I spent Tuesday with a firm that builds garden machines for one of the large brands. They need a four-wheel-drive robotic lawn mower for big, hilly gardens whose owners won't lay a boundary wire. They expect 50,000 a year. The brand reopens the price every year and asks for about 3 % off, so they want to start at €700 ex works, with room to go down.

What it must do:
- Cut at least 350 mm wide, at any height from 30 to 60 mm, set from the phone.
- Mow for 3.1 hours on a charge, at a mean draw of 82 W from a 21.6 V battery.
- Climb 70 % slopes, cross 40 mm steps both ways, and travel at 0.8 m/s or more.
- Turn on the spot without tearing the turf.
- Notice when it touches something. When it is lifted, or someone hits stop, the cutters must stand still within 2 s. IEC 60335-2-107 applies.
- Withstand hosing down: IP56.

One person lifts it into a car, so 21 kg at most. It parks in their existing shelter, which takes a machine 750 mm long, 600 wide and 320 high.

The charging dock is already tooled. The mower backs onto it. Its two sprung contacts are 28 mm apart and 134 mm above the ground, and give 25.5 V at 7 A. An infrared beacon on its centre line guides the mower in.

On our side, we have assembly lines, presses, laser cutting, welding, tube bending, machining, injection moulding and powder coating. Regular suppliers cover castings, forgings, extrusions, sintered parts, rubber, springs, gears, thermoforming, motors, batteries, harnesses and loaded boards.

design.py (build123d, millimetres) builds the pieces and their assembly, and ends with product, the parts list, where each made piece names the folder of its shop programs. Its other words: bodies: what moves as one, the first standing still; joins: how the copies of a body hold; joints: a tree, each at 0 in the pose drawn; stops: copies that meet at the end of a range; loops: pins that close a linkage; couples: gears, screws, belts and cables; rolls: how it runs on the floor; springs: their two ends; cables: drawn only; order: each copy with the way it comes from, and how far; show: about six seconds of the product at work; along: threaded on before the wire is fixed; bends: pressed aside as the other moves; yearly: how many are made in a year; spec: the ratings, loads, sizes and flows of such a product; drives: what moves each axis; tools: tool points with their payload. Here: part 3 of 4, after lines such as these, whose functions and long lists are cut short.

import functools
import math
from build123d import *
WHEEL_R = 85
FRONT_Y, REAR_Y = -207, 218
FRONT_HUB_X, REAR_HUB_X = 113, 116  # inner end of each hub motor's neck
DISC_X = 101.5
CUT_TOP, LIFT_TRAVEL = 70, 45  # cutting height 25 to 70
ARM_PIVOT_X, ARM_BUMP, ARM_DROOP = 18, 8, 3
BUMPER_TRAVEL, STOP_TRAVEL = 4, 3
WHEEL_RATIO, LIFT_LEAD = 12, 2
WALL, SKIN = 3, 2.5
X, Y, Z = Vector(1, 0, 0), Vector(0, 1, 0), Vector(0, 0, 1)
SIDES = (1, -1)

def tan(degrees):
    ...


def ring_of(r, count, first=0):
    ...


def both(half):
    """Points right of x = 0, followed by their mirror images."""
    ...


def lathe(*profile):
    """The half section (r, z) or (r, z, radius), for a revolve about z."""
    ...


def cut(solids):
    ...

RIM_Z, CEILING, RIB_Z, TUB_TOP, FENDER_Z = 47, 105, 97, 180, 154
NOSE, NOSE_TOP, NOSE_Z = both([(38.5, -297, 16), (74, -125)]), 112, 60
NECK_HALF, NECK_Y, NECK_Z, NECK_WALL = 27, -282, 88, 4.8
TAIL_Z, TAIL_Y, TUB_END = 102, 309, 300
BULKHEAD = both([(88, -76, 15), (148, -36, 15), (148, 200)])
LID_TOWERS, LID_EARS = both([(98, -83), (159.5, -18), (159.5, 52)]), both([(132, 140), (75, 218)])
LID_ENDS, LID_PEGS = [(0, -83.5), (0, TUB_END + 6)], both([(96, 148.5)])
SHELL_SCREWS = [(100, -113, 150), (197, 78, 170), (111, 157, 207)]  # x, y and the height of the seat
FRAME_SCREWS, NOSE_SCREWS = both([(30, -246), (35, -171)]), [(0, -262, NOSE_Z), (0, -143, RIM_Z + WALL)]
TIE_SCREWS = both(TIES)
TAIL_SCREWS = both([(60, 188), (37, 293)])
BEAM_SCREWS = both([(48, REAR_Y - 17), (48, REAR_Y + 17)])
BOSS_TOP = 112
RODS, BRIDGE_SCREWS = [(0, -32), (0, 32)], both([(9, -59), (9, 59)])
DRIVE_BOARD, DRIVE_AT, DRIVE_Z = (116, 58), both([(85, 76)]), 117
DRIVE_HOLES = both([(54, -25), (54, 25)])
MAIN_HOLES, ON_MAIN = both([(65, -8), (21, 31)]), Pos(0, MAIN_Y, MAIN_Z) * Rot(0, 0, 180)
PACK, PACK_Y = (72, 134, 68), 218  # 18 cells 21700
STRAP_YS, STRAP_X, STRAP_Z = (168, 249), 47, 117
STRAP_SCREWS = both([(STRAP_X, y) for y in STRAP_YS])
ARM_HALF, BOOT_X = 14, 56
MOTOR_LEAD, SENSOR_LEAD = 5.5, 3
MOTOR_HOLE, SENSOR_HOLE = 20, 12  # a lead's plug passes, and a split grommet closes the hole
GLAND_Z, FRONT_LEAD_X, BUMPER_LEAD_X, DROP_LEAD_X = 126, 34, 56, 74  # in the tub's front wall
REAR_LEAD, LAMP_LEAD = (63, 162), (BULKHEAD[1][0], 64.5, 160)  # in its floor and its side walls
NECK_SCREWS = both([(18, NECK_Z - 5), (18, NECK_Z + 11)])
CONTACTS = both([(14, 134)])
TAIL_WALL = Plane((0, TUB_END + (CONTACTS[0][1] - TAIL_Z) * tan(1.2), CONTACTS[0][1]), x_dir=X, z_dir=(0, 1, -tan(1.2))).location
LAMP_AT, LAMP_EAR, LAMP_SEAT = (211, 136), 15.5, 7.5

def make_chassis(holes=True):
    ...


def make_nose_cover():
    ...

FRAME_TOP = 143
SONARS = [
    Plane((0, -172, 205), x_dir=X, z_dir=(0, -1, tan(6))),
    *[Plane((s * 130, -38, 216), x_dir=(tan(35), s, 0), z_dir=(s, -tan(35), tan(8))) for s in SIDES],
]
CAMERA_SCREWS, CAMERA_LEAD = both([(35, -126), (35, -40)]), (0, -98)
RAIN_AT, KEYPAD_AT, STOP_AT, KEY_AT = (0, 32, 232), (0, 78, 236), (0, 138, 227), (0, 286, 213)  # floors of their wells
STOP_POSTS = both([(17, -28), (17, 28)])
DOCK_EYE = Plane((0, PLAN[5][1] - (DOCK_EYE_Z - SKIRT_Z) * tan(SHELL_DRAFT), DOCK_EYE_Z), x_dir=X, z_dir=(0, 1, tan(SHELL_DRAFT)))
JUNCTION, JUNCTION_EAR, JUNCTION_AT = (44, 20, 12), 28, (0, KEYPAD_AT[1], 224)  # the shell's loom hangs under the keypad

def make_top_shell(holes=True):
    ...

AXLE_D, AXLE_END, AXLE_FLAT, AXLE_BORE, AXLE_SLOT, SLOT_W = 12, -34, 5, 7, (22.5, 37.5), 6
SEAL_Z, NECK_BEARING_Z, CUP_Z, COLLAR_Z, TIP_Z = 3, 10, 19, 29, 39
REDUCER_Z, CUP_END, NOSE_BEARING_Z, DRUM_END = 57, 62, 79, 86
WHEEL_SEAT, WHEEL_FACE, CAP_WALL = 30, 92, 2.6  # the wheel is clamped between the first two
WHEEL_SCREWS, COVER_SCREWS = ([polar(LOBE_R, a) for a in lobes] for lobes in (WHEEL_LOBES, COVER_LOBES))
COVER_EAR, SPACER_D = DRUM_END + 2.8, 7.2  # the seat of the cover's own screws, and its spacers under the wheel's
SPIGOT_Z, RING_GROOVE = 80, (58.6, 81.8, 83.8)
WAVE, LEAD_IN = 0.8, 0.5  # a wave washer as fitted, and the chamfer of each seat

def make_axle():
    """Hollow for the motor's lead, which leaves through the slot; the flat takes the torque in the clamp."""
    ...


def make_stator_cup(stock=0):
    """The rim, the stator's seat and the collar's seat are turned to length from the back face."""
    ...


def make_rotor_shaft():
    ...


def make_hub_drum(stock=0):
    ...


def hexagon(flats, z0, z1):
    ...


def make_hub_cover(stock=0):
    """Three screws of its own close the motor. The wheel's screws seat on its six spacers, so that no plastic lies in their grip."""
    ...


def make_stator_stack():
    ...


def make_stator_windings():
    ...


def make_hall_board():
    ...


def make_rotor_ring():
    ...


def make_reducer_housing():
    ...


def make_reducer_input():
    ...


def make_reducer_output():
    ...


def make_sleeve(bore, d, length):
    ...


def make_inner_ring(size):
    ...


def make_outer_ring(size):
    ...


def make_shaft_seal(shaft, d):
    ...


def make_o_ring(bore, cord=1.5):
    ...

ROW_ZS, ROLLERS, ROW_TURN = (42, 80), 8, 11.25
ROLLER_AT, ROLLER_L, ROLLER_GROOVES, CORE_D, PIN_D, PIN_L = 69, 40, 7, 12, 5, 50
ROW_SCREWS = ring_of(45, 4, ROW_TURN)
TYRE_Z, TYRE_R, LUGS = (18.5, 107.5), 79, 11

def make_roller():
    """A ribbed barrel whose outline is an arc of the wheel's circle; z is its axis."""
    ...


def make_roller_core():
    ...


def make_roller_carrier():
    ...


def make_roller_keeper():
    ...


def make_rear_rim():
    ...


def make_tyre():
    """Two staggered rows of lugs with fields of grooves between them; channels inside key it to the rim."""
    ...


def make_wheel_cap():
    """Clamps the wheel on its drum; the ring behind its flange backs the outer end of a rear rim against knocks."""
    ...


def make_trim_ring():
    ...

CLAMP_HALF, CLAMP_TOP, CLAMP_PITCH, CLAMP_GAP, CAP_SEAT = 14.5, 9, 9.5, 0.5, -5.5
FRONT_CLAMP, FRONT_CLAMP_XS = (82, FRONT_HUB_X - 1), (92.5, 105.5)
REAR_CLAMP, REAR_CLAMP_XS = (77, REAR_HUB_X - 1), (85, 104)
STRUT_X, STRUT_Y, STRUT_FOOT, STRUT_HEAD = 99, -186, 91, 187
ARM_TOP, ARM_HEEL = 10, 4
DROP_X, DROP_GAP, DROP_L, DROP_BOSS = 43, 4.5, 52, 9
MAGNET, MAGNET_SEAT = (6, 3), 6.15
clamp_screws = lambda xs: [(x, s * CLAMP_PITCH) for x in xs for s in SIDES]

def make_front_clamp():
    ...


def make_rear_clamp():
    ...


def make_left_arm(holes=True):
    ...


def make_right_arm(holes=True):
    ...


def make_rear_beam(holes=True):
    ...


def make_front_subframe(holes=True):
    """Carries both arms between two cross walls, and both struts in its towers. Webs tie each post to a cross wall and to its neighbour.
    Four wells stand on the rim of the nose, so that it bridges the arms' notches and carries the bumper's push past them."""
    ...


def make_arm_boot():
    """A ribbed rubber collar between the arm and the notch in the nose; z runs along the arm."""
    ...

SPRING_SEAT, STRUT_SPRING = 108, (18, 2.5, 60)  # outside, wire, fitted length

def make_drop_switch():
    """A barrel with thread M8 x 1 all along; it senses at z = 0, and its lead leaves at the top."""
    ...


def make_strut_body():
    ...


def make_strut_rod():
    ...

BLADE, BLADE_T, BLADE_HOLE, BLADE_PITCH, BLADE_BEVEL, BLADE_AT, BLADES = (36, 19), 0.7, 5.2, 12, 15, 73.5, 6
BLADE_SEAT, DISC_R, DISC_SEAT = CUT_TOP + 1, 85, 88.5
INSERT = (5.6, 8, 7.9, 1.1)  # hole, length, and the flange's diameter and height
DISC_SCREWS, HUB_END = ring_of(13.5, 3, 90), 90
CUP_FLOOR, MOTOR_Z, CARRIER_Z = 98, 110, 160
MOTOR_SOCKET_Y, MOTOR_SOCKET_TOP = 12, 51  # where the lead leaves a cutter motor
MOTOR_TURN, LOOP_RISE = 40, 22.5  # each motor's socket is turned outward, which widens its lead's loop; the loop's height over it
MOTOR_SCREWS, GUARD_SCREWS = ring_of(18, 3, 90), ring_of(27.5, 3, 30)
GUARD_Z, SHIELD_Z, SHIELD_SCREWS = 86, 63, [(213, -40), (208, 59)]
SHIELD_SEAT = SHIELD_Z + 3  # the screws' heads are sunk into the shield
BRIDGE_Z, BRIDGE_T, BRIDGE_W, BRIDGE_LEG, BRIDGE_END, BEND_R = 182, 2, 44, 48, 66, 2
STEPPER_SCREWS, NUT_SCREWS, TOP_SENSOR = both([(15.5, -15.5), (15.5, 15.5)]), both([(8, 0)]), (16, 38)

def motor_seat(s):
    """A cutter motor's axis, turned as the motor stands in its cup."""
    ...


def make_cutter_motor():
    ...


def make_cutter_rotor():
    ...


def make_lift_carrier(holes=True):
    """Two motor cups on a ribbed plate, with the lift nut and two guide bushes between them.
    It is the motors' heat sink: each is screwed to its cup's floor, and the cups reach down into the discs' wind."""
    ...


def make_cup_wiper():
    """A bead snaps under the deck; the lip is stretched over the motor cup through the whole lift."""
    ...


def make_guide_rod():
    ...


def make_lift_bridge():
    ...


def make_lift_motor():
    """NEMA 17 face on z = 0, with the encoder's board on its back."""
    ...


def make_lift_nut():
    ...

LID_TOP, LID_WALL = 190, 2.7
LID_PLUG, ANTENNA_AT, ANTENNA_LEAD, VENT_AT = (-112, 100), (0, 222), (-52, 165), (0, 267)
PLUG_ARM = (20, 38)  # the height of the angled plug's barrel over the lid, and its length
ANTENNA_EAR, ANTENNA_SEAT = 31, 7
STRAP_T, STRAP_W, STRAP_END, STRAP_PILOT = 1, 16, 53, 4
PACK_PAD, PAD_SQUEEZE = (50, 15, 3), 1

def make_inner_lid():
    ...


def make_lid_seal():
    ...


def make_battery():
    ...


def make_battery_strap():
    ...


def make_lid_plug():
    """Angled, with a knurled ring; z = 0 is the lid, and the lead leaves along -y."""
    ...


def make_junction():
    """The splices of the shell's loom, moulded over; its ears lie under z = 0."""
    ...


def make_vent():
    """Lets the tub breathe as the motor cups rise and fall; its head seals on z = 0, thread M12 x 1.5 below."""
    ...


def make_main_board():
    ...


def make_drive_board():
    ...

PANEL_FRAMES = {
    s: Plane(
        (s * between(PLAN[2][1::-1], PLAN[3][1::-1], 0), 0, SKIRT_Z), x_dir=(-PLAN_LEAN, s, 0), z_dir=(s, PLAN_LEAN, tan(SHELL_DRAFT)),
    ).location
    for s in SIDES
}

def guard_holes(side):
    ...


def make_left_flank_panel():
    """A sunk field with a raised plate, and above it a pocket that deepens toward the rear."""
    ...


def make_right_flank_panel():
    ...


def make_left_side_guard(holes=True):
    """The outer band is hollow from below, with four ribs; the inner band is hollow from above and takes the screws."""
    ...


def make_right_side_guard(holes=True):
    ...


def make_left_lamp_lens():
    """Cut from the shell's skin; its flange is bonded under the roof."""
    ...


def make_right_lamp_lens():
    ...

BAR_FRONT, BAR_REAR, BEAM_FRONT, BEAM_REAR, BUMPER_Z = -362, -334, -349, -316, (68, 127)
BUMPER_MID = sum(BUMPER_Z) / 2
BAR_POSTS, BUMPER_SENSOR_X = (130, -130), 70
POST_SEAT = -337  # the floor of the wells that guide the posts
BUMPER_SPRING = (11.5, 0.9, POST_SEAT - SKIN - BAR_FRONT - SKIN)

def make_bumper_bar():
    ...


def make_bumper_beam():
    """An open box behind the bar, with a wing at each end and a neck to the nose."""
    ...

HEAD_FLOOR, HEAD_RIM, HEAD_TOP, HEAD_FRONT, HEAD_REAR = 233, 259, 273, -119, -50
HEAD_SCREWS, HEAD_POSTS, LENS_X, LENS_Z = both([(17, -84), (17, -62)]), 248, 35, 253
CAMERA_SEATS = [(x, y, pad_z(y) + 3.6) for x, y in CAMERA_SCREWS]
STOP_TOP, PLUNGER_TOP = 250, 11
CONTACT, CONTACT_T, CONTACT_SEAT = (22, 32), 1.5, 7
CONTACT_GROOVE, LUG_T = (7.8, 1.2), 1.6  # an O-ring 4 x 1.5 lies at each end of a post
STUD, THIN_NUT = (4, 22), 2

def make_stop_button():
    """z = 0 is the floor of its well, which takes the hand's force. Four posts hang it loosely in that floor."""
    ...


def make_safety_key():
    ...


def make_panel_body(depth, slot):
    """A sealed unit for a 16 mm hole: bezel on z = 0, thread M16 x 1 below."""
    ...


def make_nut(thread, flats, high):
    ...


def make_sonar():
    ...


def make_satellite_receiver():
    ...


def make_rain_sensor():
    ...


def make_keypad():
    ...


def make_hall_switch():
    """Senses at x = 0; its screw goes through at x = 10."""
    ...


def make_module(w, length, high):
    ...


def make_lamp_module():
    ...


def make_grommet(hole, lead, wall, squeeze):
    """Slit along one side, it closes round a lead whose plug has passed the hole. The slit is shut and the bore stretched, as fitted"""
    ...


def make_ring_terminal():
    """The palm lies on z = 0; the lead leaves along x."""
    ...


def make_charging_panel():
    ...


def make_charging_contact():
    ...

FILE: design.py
# ---- Standard parts
def make_tapping_screw(d, length):
    with BuildPart() as screw:
        revolve(lathe(
            (0, -length), (0.1 * d, -length), (d / 2, 0.8 * d - length), (d / 2, 0), (0.945 * d, 0), (0.945 * d, 0.48 * d),
            (0.63 * d, 0.83 * d), (0, 0.83 * d),
        ), Axis.Z)
        with BuildSketch(Plane.XY.offset(d)):
            Rectangle(d, 0.22 * d)
            Rectangle(0.22 * d, d)
        extrude(amount=-0.6 * d, mode=Mode.SUBTRACT)
    return screw.part


def make_socket_screw(d, length, button=False):
    head, high, key = {(3, False): (5.5, 3, 2.5), (4, False): (7, 4, 3), (4, True): (7.6, 2.2, 2.5)}[d, button]
    with BuildPart() as screw:
        crown = [(head / 2, 0.35), (head / 2 - 0.6, 1.1), (1.7, high)] if button else [(head / 2, high - 0.4), (head / 2 - 0.4, high)]
        revolve(lathe((0, -length), (d / 2 - 0.4, -length), (d / 2, 0.4 - length), (d / 2, 0), (head / 2, 0), *crown, (0, high)), Axis.Z)
        with BuildSketch(Plane.XY.offset(high)):
            RegularPolygon(key / 2, 6, major_radius=False)
        extrude(amount=-0.6 * high, mode=Mode.SUBTRACT)
    return screw.part


def make_flanged_screw(length):
    """M4, with a button head on a collar."""
    with BuildPart() as screw:
        revolve(lathe(
            (0, -length), (1.6, -length), (2, 0.4 - length), (2, 0), (4.7, 0), (4.7, 0.8), (3.6, 0.8), (2.9, 1.6), (1.7, 2.2), (0, 2.2),
        ), Axis.Z)
        cut(hexagon(2.5, 0.9, 3))
    return screw.part


def make_shoulder_screw(shoulder, thread):
    """M4 with a shoulder 5 across; the head bears on z = 0."""
    with BuildPart() as screw:
        revolve(lathe(
            (0, -shoulder - thread), (2, -shoulder - thread), (2, -shoulder), (2.5, -shoulder), (2.5, 0), (4.3, 0), (4.3, 1.2), (2.6, 3),
            (0, 3),
        ), Axis.Z)
        with BuildSketch(Plane.XY.offset(3)):
            Rectangle(4.4, 1)
            Rectangle(1, 4.4)
        extrude(amount=-1.8, mode=Mode.SUBTRACT)
    return screw.part


def make_insert():
    """Its flange lies on top of the disc, so that a blade can't draw it out. The knurl, 6.3 across, is drawn at the hole's size"""
    hole, length, flange, high = INSERT
    with BuildPart() as insert:
        revolve(lathe((2, 0), (hole / 2, 0), (hole / 2, length), (flange / 2, length), (flange / 2, length + high), (2, length + high)), Axis.Z)
    return insert.part


def make_flanged_bush():
    """For an h9 pin in an H7 hole; the bore is that which it has once pressed in."""
    with BuildPart() as bush:
        revolve(lathe((4.03, -1), (7.5, -1), (7.5, 0), (5.02, 0), (5.02, 3.7), (4.8, 4.5), (4.03, 4.5)), Axis.Z)
    return bush.part


def make_coil_spring(outer, wire, fitted):
    return make_sleeve(outer - 2 * wire, outer, fitted)


# ---- Where each copy sits, what it moves with, and the order in which the mower is built
PLACES, BODIES, JOINS, JOINTS, COUPLES, DRIVES, SPRINGS, STOPS, LOOPS, WHEELS, BENDS, CABLES = {}, {
    "frame": []
}, [], [], [], [], [], [], [], [], [], []
HAND = {1: "left", -1: "right"}


def facing(point, way, x_dir=None):
    return Plane(point, x_dir=x_dir, z_dir=way).location


def axis_of(place):
    return Plane(place).z_dir


def copy(piece, place=Location(), body="frame", **joins):
    """Notes one copy and gives its name; press=other and the like join it to another."""
    PLACES.setdefault(piece, []).append(place)
    name = f"{piece}-{len(PLACES[piece])}"
    BODIES.setdefault(body, []).append(name)
    JOINS.extend([name, other, how] for how, other in joins.items())
    return name


def put(copies, way=None, travel=60):
    return {"put": [copies] if isinstance(copies, str) else copies, **({"from": way, "travel": travel} if way else {})}


def aside(name, steps, way, travel):
    return [{"group": name, "steps": steps}, put("@" + name, way, travel)]


def screws(kind, spots, way, body="frame", frame=Location(), travel=30):
    """Screws whose heads bear at the spots and look along way."""
    places = [frame * facing(spot, way) for spot in spots]
    return put([copy(kind, place, body) for place in places], axis_of(places[0]), travel)


def level(spots, z):
    return [(x, y, z) for x, y in spots]


def joint(name, kind, on, at, axis, **more):
    JOINTS.append({"name": name, "type": kind, "on": on, "moves": name, "at": at, "axis": axis, **more})
    return name


def bearing(size, place, inner, outer):
    """inner, outer: the body and the copy that each ring is pressed onto, or None for a sliding seat."""
    return [
        copy(f"Bearing {size} {ring} ring", place, body, **({"press": seat} if seat else {}))
        for ring, (body, seat) in (("inner", inner), ("outer", outer))
    ]


def hub_motor(name, hub, spun, fixed):
    """hub is the axle's frame and spun the wheel's; the axle is fast to the body called fixed."""
    out, at = axis_of(hub), lambda z: hub * Pos(0, 0, z)
    wheel, rotor = joint(name + " wheel", "hinge", fixed, hub.position, X), joint(name + " rotor", "hinge", fixed, hub.position, X)
    cup, drum, cover, shaft = copy("Stator cup", hub, fixed), copy("Hub drum", spun, wheel), copy("Hub cover", spun, wheel), copy(
        "Rotor shaft", hub, rotor,
    )
    # the axle's seat in the cup is knurled, and drawn smooth
    axle, stack, ring = copy("Axle", hub, fixed, press=cup), copy(
        "Stator stack", hub, fixed, glue=cup,
    ), copy("Rotor ring", hub, rotor, glue=shaft)
    housing, sun, output = copy(
        "Reducer housing", hub, fixed, glue=cup,
    ), copy("Reducer input", hub, rotor), copy("Reducer output", spun, wheel)
    COUPLES.append({"follows": rotor, "drive": wheel, "ratio": WHEEL_RATIO, "between": [sun, output], "unit": True})
    # 0.25 N m (0.7 at the peak) x 12 x 0.9 gives 2.7 (7.6), and 1 m/s is 1350 rpm at the rotor. The 80 % slope asks 2.42 of each wheel on average,
    # and up to 3.9 of the two lower ones: they give that for minutes, and the thermistor in each winding ends a longer climb
    DRIVES.append({"joint": wheel, "by": [stack, ring], "rated": 2.5, "peak": 7, "speed": 675, "brake": False})
    return axle, [
        put(cup),
        put(axle, out, 90),
        put(copy("Axle lead seal", at(AXLE_END), fixed, press=axle), -out, 15),
        put([stack, copy("Stator windings", hub, fixed), copy("Hall board", hub, fixed)], out, 40),
        *aside(rotor, [
            put(shaft),
            put(ring, -out, 25),
            put(bearing("6800", at(TIP_Z), (fixed, None), (rotor, shaft)), -out, 15),
            put(bearing("688", at(REDUCER_Z), (rotor, shaft), (fixed, None)), out, 20),
        ], out, 40),
        put(copy("Rotor wave washer", at(CUP_END), fixed), out, 15),
        put([housing, sun, output], out, 30),
        put(copy("Wheel wave washer", at(NOSE_BEARING_Z - WAVE), fixed), out, 25),
        *aside(name + " drum", [
            put(drum),
            put(copy("Axle seal", at(SEAL_Z - 0.4), wheel, press=drum), out, 95),
            put(bearing("6002", at(NECK_BEARING_Z), (fixed, None), (wheel, drum)), out, 90),
        ], -out, 130),
        *aside(name + " cover", [
            put(cover),
            put(copy("Cover O-ring", at(sum(RING_GROOVE[1:]) / 2), wheel), -out, 12),
            put(bearing("6805", at(NOSE_BEARING_Z), (fixed, None), (wheel, cover)), -out, 15),
        ], out, 30),
        screws("Cap screw M3x10", level(COVER_SCREWS, COVER_EAR), Z, wheel, spun),
    ]

def roller_row(name, wheel, row):
    steps = [put(copy("Roller keeper", row, wheel))]
    for k in range(ROLLERS):
        place = row * Rot(0, 0, ROW_TURN + (k + 0.5) * 360 / ROLLERS) * facing((ROLLER_AT, 0, 0), Y, X)
        body = joint(f"{name} roller {k + 1}", "hinge", wheel, place.position, axis_of(place))
        core = copy("Roller core", place, body)  # a pin that works loose in it stays trapped between two arms
        steps += aside(body, [
            put(core),
            put(copy("Roller", place, body, overmould=core), axis_of(place), 45),
            put(copy("Roller pin", place * Pos(0, 0, -PIN_L / 2), body, press=core), axis_of(place), 55),
        ], axis_of(row), 30)
    return [
        *steps,
        put(copy("Roller carrier", row, wheel), axis_of(row), 30),
        screws("Tapping screw 2.9x13", level(ROW_SCREWS, -WALL), -Z, wheel, row),
    ]


def wheel_unit(s, front):
    """A hub motor with its wheel, laid in its half bore and clamped from below."""
    name, fixed = f"{HAND[s]} {'front' if front else 'rear'}", f"{HAND[s]} arm" if front else "frame"
    y, out, wheel = FRONT_Y if front else REAR_Y, X * s, name + " wheel"
    hub = facing((s * (FRONT_HUB_X if front else REAR_HUB_X), y, WHEEL_R), out, -Z)
    spun = hub * Rot(0, 0, ROW_TURN - 5 * s if front else 180 / LUGS)
    axle, steps = hub_motor(name, hub, spun, fixed)
    if front:
        before = len(PLACES.get("Roller", []))
        for row, place in (("inner", Pos(0, 0, ROW_ZS[0])), ("outer", Pos(0, 0, ROW_ZS[1]) * Rot(180, 0, 0))):
            steps += aside(f"{name} {row} row", roller_row(f"{name} {row}", wheel, spun * place), out, 90)
        WHEELS.append([wheel, *[f"Roller-{before + k + 1}" for k in range(2 * ROLLERS)]])
    else:
        rim = copy("Rear rim", spun, wheel)
        WHEELS.append([wheel, copy("Tyre", spun, wheel, press=rim)])
        steps += aside(name + " tyre", [put(rim), put(WHEELS[-1][1], out, 95)], out, 95)
    cap = copy("Wheel cap", spun, wheel)  # its trim ring is welded ultrasonically; the energy director is left off
    steps += [
        *aside(name + " cap", [put(cap), put(copy("Trim ring", spun, wheel, weld=cap), out, 25)], out, 25),
        screws("Wheel screw", level(WHEEL_SCREWS, WHEEL_FACE + CAP_WALL), Z, wheel, spun),
    ]
    seat = Pos(0, y, WHEEL_R) * Rot(0, 0, 90 - 90 * s)
    return [*aside(name, steps, out, 60), put(copy("Front clamp" if front else "Rear clamp", seat, fixed, clamp=axle), -Z, 40),
            screws("Cap screw M4x14", level(clamp_screws(FRONT_CLAMP_XS if front else REAR_CLAMP_XS), CAP_SEAT), -Z, fixed, seat)]


def suspension():
    subframe, arms = copy("Front subframe"), []
    for s in SIDES:
        pivot, foot = Vector(s * ARM_PIVOT_X, FRONT_Y, WHEEL_R), Vector(s * STRUT_X, STRUT_Y, STRUT_FOOT)
        body = joint(HAND[s] + " arm", "hinge", "frame", pivot, Y * -s, range=[-ARM_DROOP, ARM_BUMP], holds_by="load", lifted=True)
        strut = joint(HAND[s] + " strut", "hinge", body, foot, Y)
        piston = joint(HAND[s] + " strut rod", "slide", strut, foot, Z)
        arm, boot = copy(HAND[s].title() + " arm", Pos(0, FRONT_Y, WHEEL_R), body), copy("Arm boot", facing((
            s * (BOOT_X - 3), FRONT_Y, WHEEL_R,
        ), X * s, Y * s))
        upright = Pos(foot.X, foot.Y, 0)
        spring = copy("Strut spring", upright * Pos(0, 0, SPRING_SEAT), strut)
        LOOPS.append({"between": [piston, "frame"], "at": (foot.X, foot.Y, STRUT_HEAD), "axis": Y})
        SPRINGS.append({
            "copy": spring, "from": [strut, (foot.X, foot.Y, SPRING_SEAT)], "to": [piston, (foot.X, foot.Y, SPRING_SEAT + STRUT_SPRING[2])],
        })
        STOPS.extend({"joint": body, "at": end, "between": [arm, subframe]} for end in (-ARM_DROOP, ARM_BUMP))
        BENDS.append([boot, arm])
        # the knurls that keep both pins in the subframe are drawn smooth
        arms += [
            *aside(body, [
                put(arm),
                put(copy("Magnet", Pos(s * DROP_X, FRONT_Y, WHEEL_R + ARM_TOP - MAGNET[1]), body, glue=arm), Z, 15),
                put(boot, X * -s, 80),
                *[put(copy("Pivot bush", facing(pivot + Y * (e * ARM_HALF), Y * -e), body, press=arm), Y * e, 10) for e in SIDES],
                *aside(strut, [
                    put(copy("Strut body", upright, strut)), put(spring, Z, 70), put(copy("Strut rod", upright, piston), Z, 60),
                ], Y, 30),
                screws("Strut screw", [foot + Y * 4.2], Y, body),
            ], -Z, 120),
            put(copy("Pivot pin", facing(pivot - Y * 20, Y), press=subframe), Y, 45),
            put(copy("Strut pin", facing((foot.X, foot.Y - 8, STRUT_HEAD), Y), press=subframe), -Y, 25),
        ]
    switches = [
        screws("Drop switch", both([(DROP_X, FRONT_Y, WHEEL_R + ARM_TOP + DROP_GAP)]), Z, travel=60),
        screws("Thin nut M8x1", both([(DROP_X, FRONT_Y, FRAME_TOP)]), Z),
    ]
    return [
        *aside("suspension", [put(subframe), *arms, *switches], Z, 110),
        screws("Cap screw M4x12", level(FRAME_SCREWS, NOSE_Z), -Z),
        screws("Tapping screw 4.2x16", level(TIE_SCREWS, NOSE_TOP + WALL), Z, travel=50),
    ]


def cutting_lift(chassis):
    """The bridge keeps both guide rods down in their blind seats. The front one is pressed in; the rear one stands in an oblong seat,
    so the bushes set its distance, and its screw is tightened last, with the carrier at the top."""
    lift = joint("lift", "slide", "frame", (0, 0, CARRIER_Z), Z, range=[-LIFT_TRAVEL, 0])
    carrier, bridge, top = copy("Lift carrier", body=lift), copy("Lift bridge"), CARRIER_Z + WALL
    nut, motor = copy("Lift nut", Pos(0, 0, top), lift), copy("Lift motor", Pos(0, 0, BRIDGE_Z + BRIDGE_T))
    screw = copy("Lift screw", Pos(0, 0, RIB_Z + 7), joint("lift screw", "hinge", "frame", (0, 0, BRIDGE_Z), Z))
    COUPLES.append({"follows": "lift screw", "drive": lift, "ratio": -360 / LIFT_LEAD, "between": [screw, nut], "unit": True})
    # the carrier weighs 19 N and the wipers drag about 10; the screw locks itself
    DRIVES.append({"joint": lift, "by": [motor, screw], "rated": 60, "peak": 70, "speed": 8, "brake": False})
    STOPS.extend([
        {"joint": lift, "at": 0, "between": [carrier, bridge]},
        {"joint": lift, "at": -LIFT_TRAVEL, "between": [carrier, chassis]},
    ])
    steps = [
        put(carrier),
        put([copy("Guide bush", Pos(x, y, BRIDGE_Z - 20), lift, press=carrier) for x, y in RODS], Z, 30),
        put(nut, Z, 30),
        screws("Tapping screw 2.9x9.5", level(NUT_SCREWS, top + 3.5), Z, lift),
        put(copy("Magnet", Pos(TOP_SENSOR[0], TOP_SENSOR[1] - 10, top + 7), lift, glue=carrier), Z, 20),
    ]
    for s in SIDES:
        at = Pos(s * DISC_X, 0)
        disc = joint(HAND[s] + " disc", "hinge", lift, at.position, Z)
        unit = [copy("Cutter motor", motor_seat(s) * Pos(0, 0, MOTOR_Z), lift), copy("Cutter rotor", at * Pos(0, 0, MOTOR_Z), disc)]
        DRIVES.append({"joint": disc, "by": unit, "rated": 0.28, "peak": 0.4, "speed": 16800, "brake": False})
        steps += [
            put(unit, Z, 90),
            screws("Sealing screw M3x8", level(MOTOR_SCREWS, MOTOR_Z - WALL), -Z, lift, motor_seat(s)),
            put(copy("Spindle seal", at * Pos(0, 0, CUP_FLOOR + 0.5), lift, press=carrier), -Z, 25),
        ]
    sensor = facing((TOP_SENSOR[0], TOP_SENSOR[1] - 10, BRIDGE_Z), -Z, Y)
    wipers = [copy("Cup wiper", Pos(s * DISC_X, 0), snap=chassis) for s in SIDES]
    return [
        put(wipers, Z, 90),
        put([copy("Guide rod", Pos(*RODS[0], BOSS_TOP - 12), press=chassis), copy("Guide rod", Pos(*RODS[1], BOSS_TOP - 12))], Z, 100),
        *aside("carrier", steps, Z, 110),
        *aside("bridge", [
            put(bridge), put([motor, screw], Z, 90), screws("Cap screw M3x6", level(STEPPER_SCREWS, BRIDGE_Z), -Z),
            put(copy("Hall switch", sensor), -Z, 20), screws("Tapping screw 2.9x9.5", [(10, 0, 5)], Z, frame=sensor),
        ], Z, 100),
        screws("Tapping screw 3.5x13", level(BRIDGE_SCREWS, BOSS_TOP + BRIDGE_T), Z),
        screws("Button screw M4x10", level(RODS, BRIDGE_Z + BRIDGE_T), Z),
    ]


def cutting_disc(s):
    """The spindle's flat drives the hub, so the locked centre screw takes no torque, whichever way the disc turns."""
    at, body = Pos(s * DISC_X, 0), HAND[s] + " disc"
    disc, spots = copy("Disc", at, body), ring_of(BLADE_AT, BLADES, 30)
    blades = [
        copy(
            "Blade",
            at * Rot(0, 0, 30 + 60 * k) * Pos(BLADE_AT + BLADE_PITCH / 2, 0, CUT_TOP),
            joint(f"{HAND[s]} blade {k + 1}", "hinge", body, (s * DISC_X + x, y, CUT_TOP), Z),
        )
        for k, (x, y) in enumerate(spots)
    ]
    return [
        put(copy(HAND[s].title() + " disc guard", body="lift"), -Z, 70),
        screws("Tapping screw 3.5x9.5", level(GUARD_SCREWS, CUP_FLOOR - SKIN), -Z, "lift", at),
        put(copy(HAND[s].title() + " side shield", body="lift"), -Z, 50),
        screws("Tapping screw 3.5x13", [(s * x, y, SHIELD_SEAT) for x, y in SHIELD_SCREWS], -Z, "lift"),
        put(copy("Disc hub", at, body), -Z, 60),
        screws("Button screw M4x10", [(0, 0, DISC_SEAT - 2)], -Z, body, at),
        *aside(body, [
            put(disc),
            put([copy("Blade insert", at * Pos(x, y, BLADE_SEAT), body, press=disc) for x, y in spots], Z, 15),
            put(blades, -Z, 15),
            screws("Blade screw", level(spots, CUT_TOP), -Z, body, at),
        ], -Z, 50),
        screws("Cap screw M3x8", level(DISC_SCREWS, DISC_SEAT - SKIN), -Z, body, at),
    ]


def charging_contacts():
    """The current runs from each plate into its clinched stud, and on to a lug between two nuts: no plastic lies in that grip."""
    out, inner = axis_of(TAIL_WALL), -WALL * (1 + tan(1.2))
    on_wall = lambda piece, z: [copy(piece, TAIL_WALL * Pos(x, 0, z)) for x, _ in CONTACTS]
    nuts = lambda piece, z: screws(piece, [(x, 0, z) for x, _ in CONTACTS], -Z, frame=TAIL_WALL, travel=15)
    steps = aside("panel", [
        put(copy("Charging panel", TAIL_WALL)),
        put(on_wall("Contact O-ring", CONTACT_GROOVE[1] / 2), -out, 10),
        put(on_wall("Contact O-ring", CONTACT_SEAT - CONTACT_GROOVE[1] / 2), out, 10),
    ], out, 20)
    for plate, (x, _) in zip(on_wall("Charging contact", CONTACT_SEAT), CONTACTS):
        stud = copy("Contact stud", TAIL_WALL * facing((x, 0, CONTACT_SEAT + CONTACT_T), -Z), press=plate)
        steps += aside(plate.lower(), [put(plate), put(stud, out, 30)], out, 30)
    lugs = [copy("Ring terminal", TAIL_WALL * facing((x, 0, inner - THIN_NUT), -Z, -Y)) for x, _ in CONTACTS]
    return [*steps, nuts("Thin nut M4", inner), put(lugs, -out, 15), nuts("Lock nut M4", inner - THIN_NUT - LUG_T)]


def electrics():
    boards = [Pos(x, y, DRIVE_Z) for x, y in DRIVE_AT]
    battery, pack_top = copy("Battery", Pos(0, PACK_Y, TAIL_Z + WALL)), TAIL_Z + WALL + PACK[2]
    return [
        *charging_contacts(),
        put([copy("Lamp module", Pos(x, y, FENDER_Z + WALL)) for x, y in both([LAMP_AT])], Z, 40),
        screws("Tapping screw 2.9x9.5", both([(LAMP_AT[0], LAMP_AT[1] - LAMP_EAR, FENDER_Z + WALL + LAMP_SEAT + SKIN)]), Z),
        put([copy("Drive board", b) for b in boards], Z, 90),
        *[screws("Tapping screw 2.9x9.5", level(DRIVE_HOLES, 1.6), Z, frame=b) for b in boards],
        put(copy("Main board", ON_MAIN), Z, 60),
        screws("Tapping screw 2.9x9.5", level(MAIN_HOLES, 1.6), Z, frame=ON_MAIN),
        put(battery, Z, 90),
        put([copy("Battery pad", Pos(0, y, pack_top), glue=battery) for y in STRAP_YS], Z, 20),
        put([copy("Battery strap", Pos(0, y)) for y in STRAP_YS], Z, 80),
        screws("Tapping screw 3.5x13", level(STRAP_SCREWS, STRAP_Z + STRAP_T), Z),
    ]


def closing(chassis):
    """The wheels', bumper's, arms' and lamps' leads are plugged in while the tub is still open; then it is sealed."""
    gland = lambda kind, at, way: copy(kind, facing(at, way), snap=chassis)
    front = (("Grommet", FRONT_LEAD_X, 1.65), ("Small grommet", BUMPER_LEAD_X, 1.5), ("Small grommet", DROP_LEAD_X, 1.5))
    lid = copy("Inner lid")
    return [
        put([gland(kind, (s * x, BULKHEAD[0][1] - half, GLAND_Z), Y) for s in SIDES for kind, x, half in front], -Y, 15),
        put([gland("Grommet", (x, y, TAIL_Z - 0.15), Z) for x, y in both([REAR_LEAD])], -Z, 20),
        *[put(gland("Small grommet", (s * (LAMP_LEAD[0] - 1.5), *LAMP_LEAD[1:]), X * s), X * -s, 15) for s in SIDES],
        *aside("lid", [
            put(lid),
            put(copy("Lid seal", press=lid), -Z, 15),
            put(copy("Lid connector", Pos(*LID_PLUG, LID_TOP)), Z, 30),
            screws("Panel nut", [(*LID_PLUG, LID_TOP - LID_WALL)], -Z),
            put(copy("Vent", Pos(*VENT_AT, LID_TOP)), Z, 20),
            screws("Vent nut", [(*VENT_AT, LID_TOP - LID_WALL)], -Z),
            put(copy("Satellite receiver", Pos(*ANTENNA_AT, LID_TOP)), Z, 20),
            screws("Tapping screw 2.9x9.5", both([(ANTENNA_EAR, ANTENNA_AT[1], LID_TOP + ANTENNA_SEAT + SKIN)]), Z),
            put(copy("Small grommet", facing((*ANTENNA_LEAD, LID_TOP), -Z), snap=lid), Z, 15),
        ], Z, 60),
        screws("Tapping screw 3.5x13", level(LID_TOWERS + LID_EARS, TUB_TOP + WALL), Z),
        screws("Tapping screw 2.9x13", level(LID_ENDS, TUB_TOP + WALL), Z),
        put(copy("Lid plug", Pos(*LID_PLUG, LID_TOP)), Z, 20),  # with the shell held 150 above, on its service loop
    ]


def upper_body():
    # pressed at its edge, the button rocks on the far posts and the plunger still travels 0.9
    shell, stop = copy("Top shell"), joint("stop button", "slide", "frame", STOP_AT, -Z, range=[0, STOP_TRAVEL])
    plunger, socket = copy("Stop plunger", Pos(*STOP_AT) * Pos(0, 0, -2), stop), copy("Key switch", Pos(*KEY_AT))
    button = copy("Stop button", Pos(*STOP_AT), stop, rests=plunger)
    posts = [Vector(STOP_AT) + Vector(x, y, -SKIN) for x, y in STOP_POSTS]
    washers = [copy("Washer M4", facing(p, -Z), stop) for p in posts]
    STOPS.extend([{"joint": stop, "at": 0, "between": [washers[0], shell]}, {"joint": stop, "at": STOP_TRAVEL, "between": [button, shell]}])
    key = copy("Safety key", Pos(*KEY_AT), press=socket)  # the socket's own detent holds it, and a hand pulls it out
    # the panels are welded ultrasonically; their energy directors are left off
    steps = [
        put(shell),
        *[put(copy(HAND[s].title() + " flank panel", PANEL_FRAMES[s], weld=shell), -axis_of(PANEL_FRAMES[s]), 40) for s in SIDES],
        put([copy(HAND[s].title() + " lamp lens", glue=shell) for s in SIDES], -Z, 20),
        *[put(copy("Ultrasonic sensor", p.location, glue=shell), p.z_dir, 25) for p in SONARS],
        put(copy("Dock receiver", DOCK_EYE.location, glue=shell), DOCK_EYE.z_dir, 25),
        put([copy("Rain sensor", Pos(*RAIN_AT), glue=shell), copy("Keypad", Pos(*KEYPAD_AT), glue=shell)], Z, 25),
        put([copy("Stop switch", Pos(*STOP_AT)), plunger], Z, 40),
        put(socket, Z, 40),
        screws("Panel nut", [Vector(p) - Z * SKIN for p in (STOP_AT, KEY_AT)], -Z),
        put(button, Z, 30),
        put(washers, -Z, 15),
        screws("Tapping screw 2.9x9.5", [p - Z * 0.8 for p in posts], -Z, stop),
        put(key, Z, 25),
        put(copy("Loom junction", Pos(*JUNCTION_AT)), -Z, 25),
        screws("Tapping screw 2.9x9.5", both([(JUNCTION_EAR, JUNCTION_AT[1], JUNCTION_AT[2] - SKIN)]), -Z),
    ]
    return [
        *aside("shell", steps, Z, 190),
        screws("Tapping screw 4.2x16", [(s * x, y, z - WALL) for x, y, z in SHELL_SCREWS for s in SIDES], -Z, travel=120),
    ]


def camera():
    housing = copy("Camera housing")
    window = copy("Camera window", glue=housing)
    # a bead of sealant closes the lid on the rim, the posts and the window; the bead is left off
    steps = [
        put(housing),
        put(copy("Lead seal", facing((*CAMERA_LEAD, HEAD_FLOOR + SKIN), -Z), press=housing), -Z, 15),
        put(copy("Vision computer", Pos(0, -72, HEAD_FLOOR + SKIN), glue=housing), Z, 40),
        put(window, -Y, 20),
        put(copy("Stereo module", facing((0, HEAD_FRONT, LENS_Z), -Y, X), glue=window), Y, 8) | {"path": [Y * 8, Z * 40]},
        put(copy("Camera lid", glue=housing), Z, 45),
        put(copy("Camera pedestal"), -Z, 30),
        screws("Tapping screw 3.5x32", level(HEAD_SCREWS, HEAD_FLOOR - WALL), -Z, travel=40),
    ]
    return [*aside("camera", steps, Z, 40), screws("Tapping screw 3.5x13", CAMERA_SEATS, Z, travel=12)]


def bumper():
    # the bar is a switch, not a buffer: the sonars and the camera slow the mower before it touches
    # struck at a corner, the bar rocks on its far post and the near magnet still travels 2.4
    body = joint("bumper", "slide", "frame", (0, BAR_REAR, BUMPER_MID), Y, range=[0, BUMPER_TRAVEL])
    beam, bar, inside = copy("Bumper beam"), copy("Bumper bar", body=body), BEAM_REAR - WALL
    sensors = [facing((s * BUMPER_SENSOR_X, inside - 12, BUMPER_MID), -Y, X * s) for s in SIDES]
    springs = [copy("Bumper spring", facing((x, POST_SEAT - SKIN, BUMPER_MID), -Y)) for x in BAR_POSTS]
    washers = [copy("Washer M4", facing((x, POST_SEAT, BUMPER_MID), Y), body) for x in BAR_POSTS]
    SPRINGS.extend(
        {"copy": c, "from": ["frame", (x, POST_SEAT - SKIN, BUMPER_MID)], "to": [body, (x, BAR_FRONT + SKIN, BUMPER_MID)]}
        for c, x in zip(springs, BAR_POSTS)
    )
    STOPS.extend([{"joint": body, "at": 0, "between": [washers[0], beam]}, {"joint": body, "at": BUMPER_TRAVEL, "between": [bar, beam]}])
    return [
        put(beam, -Y, 50),
        screws("Tapping screw 4.2x19", [(x, NECK_Y + 0.3 - NECK_WALL, z) for x, z in NECK_SCREWS], -Y, travel=70),
        put([copy("Hall switch", p) for p in sensors], -Y, 30),
        *[screws("Tapping screw 2.9x13", [(10, 0, 5)], Z, frame=p) for p in sensors],
        *aside("bar", [put(bar), put([
            copy("Magnet", facing((s * BUMPER_SENSOR_X, -343, BUMPER_MID), -Y), body, glue=bar)
            for s in SIDES
        ], Y, 25), put(springs, Y, 50)], -Y, 55),
        put(washers, Y, 25),
        screws("Tapping screw 3.5x13", [(x, POST_SEAT + 0.8, BUMPER_MID) for x in BAR_POSTS], Y, body, travel=36),
    ]


def mower():
    chassis = copy("Chassis")
    guards = [
        step
        for s in SIDES for step in (
            put(copy(HAND[s].title() + " side guard"), X * s, 40),
            screws("Tapping screw 2.9x16", [Vector(at) - Vector(way) * 7 for at, way, *_ in guard_holes(s)], -Vector(guard_holes(s)[0][1])),
        )
    ]
    return [
        put(chassis), *cutting_lift(chassis), *electrics(), put(copy("Rear beam", Pos(0, REAR_Y, WHEEL_R)), -Z, 60),
        screws("Tapping screw 4.2x16", level(BEAM_SCREWS, TAIL_Z - WALL), -Z), *suspension(), *bumper(),
        *[step for front in (True, False) for s in SIDES for step in wheel_unit(s, front)], *closing(chassis), *upper_body(),
        put(copy("Nose cover"), -Z, 30),
        screws("Tapping screw 3.5x13", [(x, y, z - 2) for x, y, z in NOSE_SCREWS], -Z), put(copy("Tail cover"), -Z, 60),
        screws("Tapping screw 4.2x16", level(TAIL_SCREWS, TAIL_Z - WALL), -Z, travel=60), *guards, *cutting_disc(1), *cutting_disc(-1),
        *camera(),
    ]


ORDER = mower()

# ---- Supply rails and wiring
# Pack rail: 6S3P lithium-ion, 21.6 V, 30 A fuse. The tail contacts take 25.5 V and 7 A, which a switch and two diodes on the main board pass on at 25.2 V;
# the controller reads the dock's voltage and the pack's thermistor, and opens that switch. The receiver in the tail guides the mower onto its dock.
# Logic rails: 5 V 3 A and 3.3 V from the main board, for all sensors, lamps and the camera. The power key or the dock wakes the converter and the
# controller holds it on; it lets go at the key or at a low pack, which then gives 0.3 mA.
# Drive rails: 15 A and a fuse to each drive board, from a changeover relay. The coils run through the key and the stop switch, behind a 0.2 A fuse.
#   Running: the rails lie on the pack.
#   Stopped, or key out: they lie on it through 4.7 ohms. That keeps the drive boards awake, holds the wheels, and has charged the capacitors
#   before the relays close again, which they do only when the keypad has cleared the stop.
#   Switched off: a third relay lays them on 0.33 ohms, and the motors brake through the bridges' diodes. That slows a wheel and doesn't lock it.
# A second contact of the key and of the stop switch works through gates alone: it shorts the cutters' windings, which stops the discs in about 1 s,
# takes two phases from each wheel, and puts the lift's driver to sleep. The controller compares both channels, and reads both rails back.
# Lift and tilt: the same gates short the cutters when both drop switches open; the controller stops them for one switch alone, or for its motion sensor.
# Each drive board runs two hub motors (3.2 A, 9 A at the peak) and a cutter motor (4.5 A, 6.5 A), makes its own 5 V and 3.3 V, takes its orders over
# the CAN bus lead, and keeps its own draw under 15 A. The lift stepper (1 A) hangs on the main board, on the left drive rail; its screw holds the lift.
# Motor leads: 3 x 0.75 mm2 for the phases and 6 x 0.14 for Hall sensors and thermistor, with a plug 16 x 11. A hub motor's is drawn through the axle
# by its bare end and soldered to the Hall board. Sensor and lamp leads have three or four cores of 0.14 mm2, and a plug 8 x 4.5 or 10 x 4.5.
# A cutter's lead flexes with the lift: it is fine-stranded, and its loop is tied to nothing between its two plugs.
# The shell's leads meet in one junction, whose trunk has a loop long enough to plug it in with the shell held over the lid.
# Every lead ends in a keyed plug, and the camera's has one in line that comes up through the shell; only the sockets are drawn
DRIVE_PLUGS = {"front": (-34.8, -23.3), "cutter": (0, -23.3), "rear": (34.8, -23.3), "power": (7, 16), "bus": (9, 24.5)}
MAIN_PLUGS = {
    "battery": (-12, -28), "pack thermistor": (-0.1, -28), "charge": (8, -28), "lid": (12, -9), "receiver": (58.5, -31), "lift": (7, 30),
    "lift top": (-9, 30),
    **{
        f"{HAND[s]} {name}": (-s * x, y)
        for s in SIDES for name, (x, y) in {"power": (45, -28), "bus": (60, 16), "drop": (34, 31.5), "bumper": (48, 30), "lamp": (58.5, 30)}.items()
    },
}


def cable(d, *stations, finish="black rubber"):
    """Each station is (point, direction), on the frame, or (point, direction, body)."""
    CABLES.append({
        "d": d,
        "finish": finish,
        "through": [[s[2] if len(s) > 2 else "frame", Vector(s[0]), Vector(s[1]).normalized()] for s in stations],
    })


def drive_plug(s, name):
    """The boards are alike, so the outer channel on one side is the inner on the other."""
    name = {"front": "rear", "rear": "front"}.get(name, name) if s < 0 else name
    return Vector(s * DRIVE_AT[0][0] + DRIVE_PLUGS[name][0], DRIVE_AT[0][1] + DRIVE_PLUGS[name][1], DRIVE_Z + 1.6)


def main_plug(name):
    return (ON_MAIN * Pos(*MAIN_PLUGS[name], 1.6)).position


def motor_lead(s, hub_x, y, body):
    """From the Hall board's terminals through the slot and the axle's bore."""
    bend, terminals = 18, hub_x + 35.6
    return [
        ((s * terminals, y, WHEEL_R - bend), Z, body),
        ((s * (terminals - bend), y, WHEEL_R), X * -s, body),
        ((s * (hub_x + AXLE_END - 1), y, WHEEL_R), X * -s, body),
    ]


def cutter_loop(s):
    """The service loop stands over the carrier's rim as an arch, held by the motor's socket and the latched plug on the drive board.
    Its length is that for the lift's top stop; as the carrier sinks, the loop rolls down and gains slack"""
    start, end = (motor_seat(s) * Pos(0, MOTOR_SOCKET_Y, MOTOR_Z + MOTOR_SOCKET_TOP)).position, drive_plug(s, "cutter")
    across = Vector(end.X - start.X, end.Y - start.Y)
    crown = start + across / 2 + Z * LOOP_RISE
    return [(start, Z, "lift"), (crown, across, "lift"), (end, -Z)]


def side_leads(s):
    arm, side, front = HAND[s] + " arm", HAND[s], BULKHEAD[0][1]
    m = lambda x, y, z: Vector(s * x, y, z)
    gland = lambda x: [(m(x, front - 5, GLAND_Z), Y), (m(x, front + 6, GLAND_Z), Y)]
    end = drive_plug(s, "front")
    cable(
        MOTOR_LEAD, *motor_lead(s, FRONT_HUB_X, FRONT_Y, arm), (m(64, FRONT_Y, 84), m(-1, 0, -0.15), arm),
        (m(40, -205, 73), m(-1, 0.25, -0.45)), (m(21, -185, 68.5), m(-0.2, 1, 0)), (m(21, -160, 77), m(0.1, 1, 0.9)),
        (m(27, -140, 110), m(0.2, 0.7, 1)), (m(FRONT_LEAD_X, -108, GLAND_Z), Y), *gland(FRONT_LEAD_X),
        (m(FRONT_LEAD_X, -52, GLAND_Z + 18), Z), (m(FRONT_LEAD_X, -52, 160), Z), (m(FRONT_LEAD_X + 2, -34, 179), Y),
        (m(44, end.Y - 20, 179), m(0.1, 1, 0)), ((end.X, end.Y, 159), -Z), (end, -Z),
    )
    end = drive_plug(s, "rear")
    cable(
        MOTOR_LEAD, *motor_lead(s, REAR_HUB_X, REAR_Y, "frame"), (m(68, REAR_Y, 84), m(-1, 0, -0.2)), (m(48, 212, 71), m(-0.8, -0.7, -0.45)),
        (m(42, 191, 66), m(0.1, -1, -0.1)), (m(51, 171, 71), m(0.6, -0.75, 0.5)), (m(*REAR_LEAD, 96), Z), (m(*REAR_LEAD, 112), Z),
        (m(68, 143, 134), m(0.45, -1, 0.15)), (m(100, 112, 142), m(0.9, -1, 0.3)), ((end.X, end.Y + 20, 158), -Y),
        (end + Z * 19, -Z), (end, -Z),
    )
    cable(MOTOR_LEAD, *cutter_loop(s))
    end = main_plug(side + " bumper")
    cable(
        SENSOR_LEAD, (m(BUMPER_SENSOR_X - 5, -333.5, BUMPER_MID), X * -s), (m(40, -343, 94), X * -s), (m(14, -341, 91), m(-1, 0.4, 0)),
        (m(1.8, -322, NECK_Z + 3), Y), (m(1.8, -274, NECK_Z + 3), Y), (m(8, -250, 76), m(0.1, 1, -0.6)), (m(9, -228, 68), Y),
        (m(9, -180, 68), Y), (m(11, -154, 88), m(0.1, 0.6, 1)), (m(22, -146, 122), m(0.6, 0.3, 0.8)), (m(46, -126, 130), m(0.6, 0.8, -0.1)),
        *gland(BUMPER_LEAD_X), (m(BUMPER_LEAD_X, -56, GLAND_Z + 14), Z), (m(BUMPER_LEAD_X, -56, 165), Z), (m(BUMPER_LEAD_X, -42, 179), Y),
        (m(56, 40, 179), Y), ((end.X, end.Y, 163), -Z), (end, -Z),
    )
    end = main_plug(side + " drop")
    cable(
        SENSOR_LEAD, (m(DROP_X, FRONT_Y, WHEEL_R + ARM_TOP + DROP_GAP + DROP_L + 2), Z), (m(DROP_X - 3, FRONT_Y + 12, 164), m(-0.1, 1, 0)),
        (m(44, -160, 156), m(0.3, 1, -0.4)), (m(66, -118, 134), m(0.5, 1, -0.5)), *gland(DROP_LEAD_X),
        (m(DROP_LEAD_X - 2, -56, GLAND_Z + 14), m(-0.15, 0, 1)), (m(66, -56, 168), m(-0.2, 0, 1)), (m(62, -42, 183), m(-0.1, 1, 0)),
        (m(58, 20, 183), m(-0.2, 1, 0)), (m(40, 58, 180), m(-0.5, 1, -0.4)), (end + Z * 16, -Z), (end, -Z),
    )
    end, (wall, y, z) = main_plug(side + " lamp"), LAMP_LEAD
    cable(
        SENSOR_LEAD, (m(LAMP_AT[0], LAMP_AT[1] - LAMP_EAR + 7, FENDER_Z + WALL + LAMP_SEAT + SKIN), Z), (m(203, 120, 177), m(-0.7, -0.7, 0)),
        (m(186, 92, 170), m(-0.4, -1, -0.4)), (m(wall + 12, y, z), X * -s), (m(wall - 8, y, z), X * -s), (m(118, 68, 170), m(-1, 0.1, 0.2)),
        (m(72, 72, 174), X * -s), (end + Z * 13, -Z), (end, -Z),
    )
    for name, d, over in (("power", 5, 181), ("bus", 3.4, 166)):
        start, end = main_plug(f"{side} {name}"), drive_plug(s, name)
        cable(
            d, (start, Z), (start + Z * 5, Z), (((start.X + end.X) / 2, (start.Y + end.Y) / 2, over), (end.X - start.X, end.Y - start.Y, 0)),
            ((end.X, end.Y, start.Z + 5), -Z), (end, -Z),
        )
    pole = "red rubber" if s > 0 else "black rubber"
    lug = (TAIL_WALL * Pos(-s * CONTACTS[0][0], -14, -WALL - THIN_NUT - 2.2)).position
    end, lane = main_plug("charge") - X * (2.5 * s), -18.5 - 2.5 * s
    cable(
        3, (lug, Z), (lug + Z * 12, Z), (((lug.X + lane) / 2, 281, 179), (lane - lug.X, -14, 0)), ((lane, 258, 179), -Y),
        ((lane, 152, 179), -Y), (end + Z * 14, -Z), (end, -Z), finish=pole,
    )
    end = main_plug("battery") + X * (3.6 * s)
    start = Vector(end.X, PACK_Y - PACK[1] / 2 - 3.5, TAIL_Z + WALL + 42)
    cable(3.6, (start, Z), (start + Z * 20, Z), ((end.X, 136.5, 178), -Y), ((end.X, 125.5, 167), -Z), (end, -Z), finish=pole)


def tub_leads():
    end = main_plug("pack thermistor")
    start = Vector(3.5, PACK_Y - PACK[1] / 2 - 3.5, TAIL_Z + WALL + 42)
    cable(2, (start, Z), (start + Z * 12, Z), ((2, 139, 168), -Y), (end + Z * 11, -Z), (end, -Z))
    end = main_plug("lift")
    cable(
        3, ((-3, 24, BRIDGE_Z + 9.5), Y), ((-14, 35, BRIDGE_Z + 9.5), -X), ((-27, 40, 183), (0, 0.5, -1)), ((-25, 58, 172), (0.4, 1, 0)),
        (end + Z * 11, -Z), (end, -Z),
    )
    end = main_plug("lift top")
    cable(
        2.2, ((TOP_SENSOR[0], TOP_SENSOR[1] - 15, BRIDGE_Z - 2.5), -Y), ((24, 15, 177), X), ((32, 23, 177), Y),
        ((27, 56, 174), (-0.4, 1, -0.2)), (end + Z * 11, -Z), (end, -Z),
    )
    # the slack of these two lets the lid come up far enough to reach their plugs
    end = main_plug("lid")
    cable(
        5, (Vector(*LID_PLUG, LID_TOP - 14), -Z), ((-104, 116, 158), (0.5, 1, 0)), ((-70, 136, 168), (1, 0.2, 0.5)),
        ((-34, 128, 182), (1, -0.5, 0)), (end + Z * 14, -Z), (end, -Z),
    )
    end = main_plug("receiver")
    cable(
        SENSOR_LEAD, ((-17.6, ANTENNA_AT[1] - 17.6, LID_TOP + 6), (-1, -1, 0)), ((-42, 177, 205), (-0.7, -0.8, 0)),
        ((*ANTENNA_LEAD, LID_TOP + 4), -Z), ((*ANTENNA_LEAD, LID_TOP - 8), -Z), ((-52, 184, 160), (0, 1, -0.7)), ((-48, 200, 144), -Z),
        ((-46, 180, 132), -Y), ((-48, 154, 154), (0, -0.2, 1)), ((-53, 142, 169), (-0.5, -1, 0)), (end + Z * 11, -Z), (end, -Z),
    )


def shell_leads():
    (x, y, top), (w, length, high) = JUNCTION_AT, JUNCTION
    fore = lambda u: (Vector(x + u, y - length / 2, top - high / 2), Y)
    aft = lambda u: (Vector(x + u, y + length / 2, top - high / 2), -Y)
    back = lambda plane: (plane.origin - plane.z_dir * 9, -plane.z_dir)
    outlet = Vector(LID_PLUG[0], LID_PLUG[1] - PLUG_ARM[1], LID_TOP + PLUG_ARM[0])
    cable(
        6.5, (fore(-16)[0], -Y), ((-44, 26, 209), (-0.6, -1, -0.25)), ((-56, -22, 198), (-0.2, -1, -0.1)), ((-83, -44, 195), -X),
        ((-108, -20, 198), (-0.15, 1, 0.15)), (outlet, Y),
    )
    cable(
        4, ((0, -89, HEAD_FLOOR + 9.5), -Y), ((*CAMERA_LEAD, HEAD_FLOOR + 3), -Z), ((*CAMERA_LEAD, 204), -Z),
        ((4, -112, 168), (0.3, -0.4, -1)), ((22, -116, 152), X), ((36, -108, 170), (0, 0.4, 1)), ((38, -76, 198), Y), ((39, -20, 200), Y),
        ((32, 36, 212), (-0.4, 1, 0.25)), fore(13),
    )
    cable(2, ((0, HEAD_FRONT + 20, LENS_Z - 2), Y), ((0, -88, HEAD_FLOOR + SKIN + 15.5), Y), ((0, -81, HEAD_FLOOR + SKIN + 9), -Z))
    cable(
        2.2, back(SONARS[0]), ((-4, -140, 196), (-0.2, 1, -0.2)), ((-22, -90, 196), (-0.4, 1, 0)), ((-35, -20, 206), Y),
        ((-28, 36, 216), (0.6, 1, 0.1)), fore(-8),
    )
    cable(2.2, back(SONARS[1]), ((92, -10, 207), (-1, 1, -0.1)), ((44, 40, 214), (-1, 0.8, 0.1)), fore(19))
    cable(2.2, back(SONARS[2]), ((-92, -10, 208), (1, 1, 0)), ((-44, 34, 220), (1, 0.6, 0.1)), fore(-4))
    cable(2.2, (Vector(*RAIN_AT) - Z * 6, -Z), ((1, 42, 218), Y), fore(2))
    cable(2.2, (Vector(*KEYPAD_AT) - Z * 6, -Z), (Vector(*JUNCTION_AT), -Z))
    cable(2.2, (Vector(*STOP_AT) - Z * 20, -Z), ((0, 128, 198), -Y), ((0, 106, 209), (0, -1, 0.7)), aft(0))
    cable(2.2, (Vector(*KEY_AT) + Vector(0, -7, -14), -Y), ((20, 245, 208), (0.2, -1, 0.1)), ((26, 190, 208), -Y), ((20, 120, 212), (-0.15, -1, 0.1)), aft(12))
    cable(
        2.2, back(DOCK_EYE), ((-16, 290, 199), (-0.5, -1, 0.1)), ((-22, 245, 208), (0, -1, 0.1)), ((-26, 190, 210), -Y),
        ((-20, 120, 212), (0.15, -1, 0.1)), aft(-12),
    )


side_leads(1)
side_leads(-1)
tub_leads()
shell_leads()

if __name__ == "__main__":
    def copies(name, piece):
        return [place * piece for place in PLACES[name]]

    assembly = Compound(children=[
        *copies("Chassis", make_chassis()),  # Chassis
        *copies("Left side guard", make_left_side_guard()),  # Left side guard
        *copies("Tapping screw 2.9x16", make_tapping_screw(2.9, 16)),  # Tapping screw 2.9x16
        *copies("Right side guard", make_right_side_guard()),  # Right side guard

        *copies("Lift carrier", make_lift_carrier()),  # Lift carrier
        *copies("Lift bridge", make_lift_bridge()),  # Lift bridge
        *copies("Lift nut", make_lift_nut()),  # Lift nut
        *copies("Lift motor", make_lift_motor()),  # Lift motor
        *copies("Lift screw", make_sleeve(0, 8, 101)),  # Lift screw
        *copies("Guide bush", make_sleeve(8.04, 12.04, 20)),  # Guide bush
        *copies("Tapping screw 2.9x9.5", make_tapping_screw(2.9, 9.5)),  # Tapping screw 2.9x9.5
        *copies("Magnet", make_sleeve(0, *MAGNET)),  # Magnet
        *copies("Cutter motor", make_cutter_motor()),  # Cutter motor
        *copies("Cutter rotor", make_cutter_rotor()),  # Cutter rotor
        *copies("Sealing screw M3x8", make_socket_screw(3, 8)),  # Sealing screw M3x8
        *copies("Spindle seal", make_shaft_seal(8, 22)),  # Spindle seal
        *copies("Cup wiper", make_cup_wiper()),  # Cup wiper
        *copies("Guide rod", make_guide_rod()),  # Guide rod
        *copies("Cap screw M3x6", make_socket_screw(3, 6)),  # Cap screw M3x6
        *copies("Hall switch", make_hall_switch()),  # Hall switch
        *copies("Tapping screw 3.5x13", make_tapping_screw(3.5, 13)),  # Tapping screw 3.5x13
        *copies("Button screw M4x10", make_socket_screw(4, 10, button=True)),  # Button screw M4x10
        *copies("Battery", make_battery()),  # Battery
        *copies("Small grommet", make_grommet(SENSOR_HOLE, SENSOR_LEAD, 3, 0.7)),  # Small grommet
        *copies("Grommet", make_grommet(MOTOR_HOLE, MOTOR_LEAD, 3.3, 1)),  # Grommet
        *copies("Ring terminal", make_ring_terminal()),  # Ring terminal
        *copies("Charging panel", make_charging_panel()),  # Charging panel
        *copies("Contact O-ring", make_o_ring(4)),  # Contact O-ring
        *copies("Charging contact", make_charging_contact()),  # Charging contact
        *copies("Contact stud", make_sleeve(0, *STUD)),  # Contact stud
        *copies("Thin nut M4", make_nut(4, 7, THIN_NUT)),  # Thin nut M4
        *copies("Lock nut M4", make_nut(4, 7, 5)),  # Lock nut M4
        *copies("Lamp module", make_lamp_module()),  # Lamp module
        *copies("Drive board", make_drive_board()),  # Drive board
        *copies("Main board", make_main_board()),  # Main board
        *copies("Battery pad", make_module(*PACK_PAD)),  # Battery pad
        *copies("Battery strap", make_battery_strap()),  # Battery strap
        *copies("Lid seal", make_lid_seal()),  # Lid seal
        *copies("Inner lid", make_inner_lid()),  # Inner lid
        *copies("Lid connector", make_panel_body(14, "plug")),  # Lid connector
        *copies("Lid plug", make_lid_plug()),  # Lid plug
        *copies("Loom junction", make_junction()),  # Loom junction
        *copies("Dock receiver", make_sonar()),  # Dock receiver
        *copies("Panel nut", make_nut(16, 19, 2.5)),  # Panel nut
        *copies("Vent", make_vent()),  # Vent
        *copies("Vent nut", make_nut(12, 15, 2.8)),  # Vent nut
        *copies("Satellite receiver", make_satellite_receiver()),  # Satellite receiver
        *copies("Tapping screw 2.9x13", make_tapping_screw(2.9, 13)),  # Tapping screw 2.9x13
        *copies("Rear beam", make_rear_beam()),  # Rear beam
        *copies("Tapping screw 4.2x16", make_tapping_screw(4.2, 16)),  # Tapping screw 4.2x16
        *copies("Front subframe", make_front_subframe()),  # Front subframe
        *copies("Left arm", make_left_arm()),  # Left arm
        *copies("Arm boot", make_arm_boot()),  # Arm boot
        *copies("Strut spring", make_coil_spring(*STRUT_SPRING)),  # Strut spring
        *copies("Pivot bush", make_flanged_bush()),  # Pivot bush
        *copies("Strut body", make_strut_body()),  # Strut body
        *copies("Strut rod", make_strut_rod()),  # Strut rod
        *copies("Strut screw", make_shoulder_screw(8.4, 6)),  # Strut screw
        *copies("Pivot pin", make_sleeve(0, 8, 40)),  # Pivot pin
        *copies("Strut pin", make_sleeve(0, 5, 16)),  # Strut pin
        *copies("Right arm", make_right_arm()),  # Right arm
        *copies("Drop switch", make_drop_switch()),  # Drop switch
        *copies("Thin nut M8x1", make_nut(8, 13, 4)),  # Thin nut M8x1
        *copies("Cap screw M4x12", make_socket_screw(4, 12)),  # Cap screw M4x12
        *copies("Top shell", make_top_shell()),  # Top shell
        *copies("Stop plunger", make_sleeve(0, 10, PLUNGER_TOP + 2)),  # Stop plunger
        *copies("Key switch", make_panel_body(17, "flat")),  # Key switch
        *copies("Stop button", make_stop_button()),  # Stop button
        *copies("Washer M4", make_sleeve(4.3, 9, 0.8)),  # Washer M4
        *copies("Safety key", make_safety_key()),  # Safety key
        *copies("Left flank panel", make_left_flank_panel()),  # Left flank panel
        *copies("Right flank panel", make_right_flank_panel()),  # Right flank panel
        *copies("Left lamp lens", make_left_lamp_lens()),  # Left lamp lens
        *copies("Right lamp lens", make_right_lamp_lens()),  # Right lamp lens
        *copies("Ultrasonic sensor", make_sonar()),  # Ultrasonic sensor
        *copies("Rain sensor", make_rain_sensor()),  # Rain sensor
        *copies("Keypad", make_keypad()),  # Keypad
        *copies("Stop switch", make_panel_body(20, "round")),  # Stop switch
        *copies("Bumper beam", make_bumper_beam()),  # Bumper beam
        *copies("Bumper bar", make_bumper_bar()),  # Bumper bar
        *copies("Bumper spring", make_coil_spring(*BUMPER_SPRING)),  # Bumper spring
        *copies("Tapping screw 4.2x19", make_tapping_screw(4.2, 19)),  # Tapping screw 4.2x19
        *copies("Stator cup", make_stator_cup()),  # Stator cup
        *copies("Hub drum", make_hub_drum()),  # Hub drum
        *copies("Hub cover", make_hub_cover()),  # Hub cover
        *copies("Rotor shaft", make_rotor_shaft()),  # Rotor shaft
        *copies("Axle", make_axle()),  # Axle
        *copies("Stator stack", make_stator_stack()),  # Stator stack
        *copies("Rotor ring", make_rotor_ring()),  # Rotor ring
        *copies("Reducer housing", make_reducer_housing()),  # Reducer housing
        *copies("Reducer input", make_reducer_input()),  # Reducer input
        *copies("Reducer output", make_reducer_output()),  # Reducer output
        *copies("Lead seal", make_sleeve(4, 6.4, 8)),  # Lead seal
        *copies("Axle lead seal", make_sleeve(MOTOR_LEAD, AXLE_BORE + 0.4, 8)),  # Axle lead seal
        *copies("Rotor wave washer", make_sleeve(13, 15.8, WAVE)),  # Rotor wave washer
        *copies("Wheel wave washer", make_sleeve(25.2, 30, WAVE)),  # Wheel wave washer
        *copies("Cap screw M3x10", make_socket_screw(3, 10)),  # Cap screw M3x10
        *copies("Stator windings", make_stator_windings()),  # Stator windings
        *copies("Hall board", make_hall_board()),  # Hall board
        *copies("Bearing 6800 inner ring", make_inner_ring("6800")),  # Bearing 6800 inner ring
        *copies("Bearing 6800 outer ring", make_outer_ring("6800")),  # Bearing 6800 outer ring
        *copies("Bearing 688 inner ring", make_inner_ring("688")),  # Bearing 688 inner ring
        *copies("Bearing 688 outer ring", make_outer_ring("688")),  # Bearing 688 outer ring
        *copies("Axle seal", make_shaft_seal(15, 26)),  # Axle seal
        *copies("Bearing 6002 inner ring", make_inner_ring("6002")),  # Bearing 6002 inner ring
        *copies("Bearing 6002 outer ring", make_outer_ring("6002")),  # Bearing 6002 outer ring
        *copies("Cover O-ring", make_o_ring(58.5)),  # Cover O-ring
        *copies("Bearing 6805 inner ring", make_inner_ring("6805")),  # Bearing 6805 inner ring
        *copies("Bearing 6805 outer ring", make_outer_ring("6805")),  # Bearing 6805 outer ring
        *copies("Roller keeper", make_roller_keeper()),  # Roller keeper
        *copies("Roller core", make_roller_core()),  # Roller core
        *copies("Roller", make_roller()),  # Roller
        *copies("Roller pin", make_sleeve(0, PIN_D, PIN_L)),  # Roller pin
        *copies("Roller carrier", make_roller_carrier()),  # Roller carrier
        *copies("Wheel cap", make_wheel_cap()),  # Wheel cap
        *copies("Trim ring", make_trim_ring()),  # Trim ring
        *copies("Wheel screw", make_flanged_screw(16)),  # Wheel screw
        *copies("Front clamp", make_front_clamp()),  # Front clamp
        *copies("Cap screw M4x14", make_socket_screw(4, 14)),  # Cap screw M4x14
        *copies("Rear rim", make_rear_rim()),  # Rear rim
        *copies("Tyre", make_tyre()),  # Tyre
        *copies("Rear clamp", make_rear_clamp()),  # Rear clamp
        *copies("Nose cover", make_nose_cover()),  # Nose cover
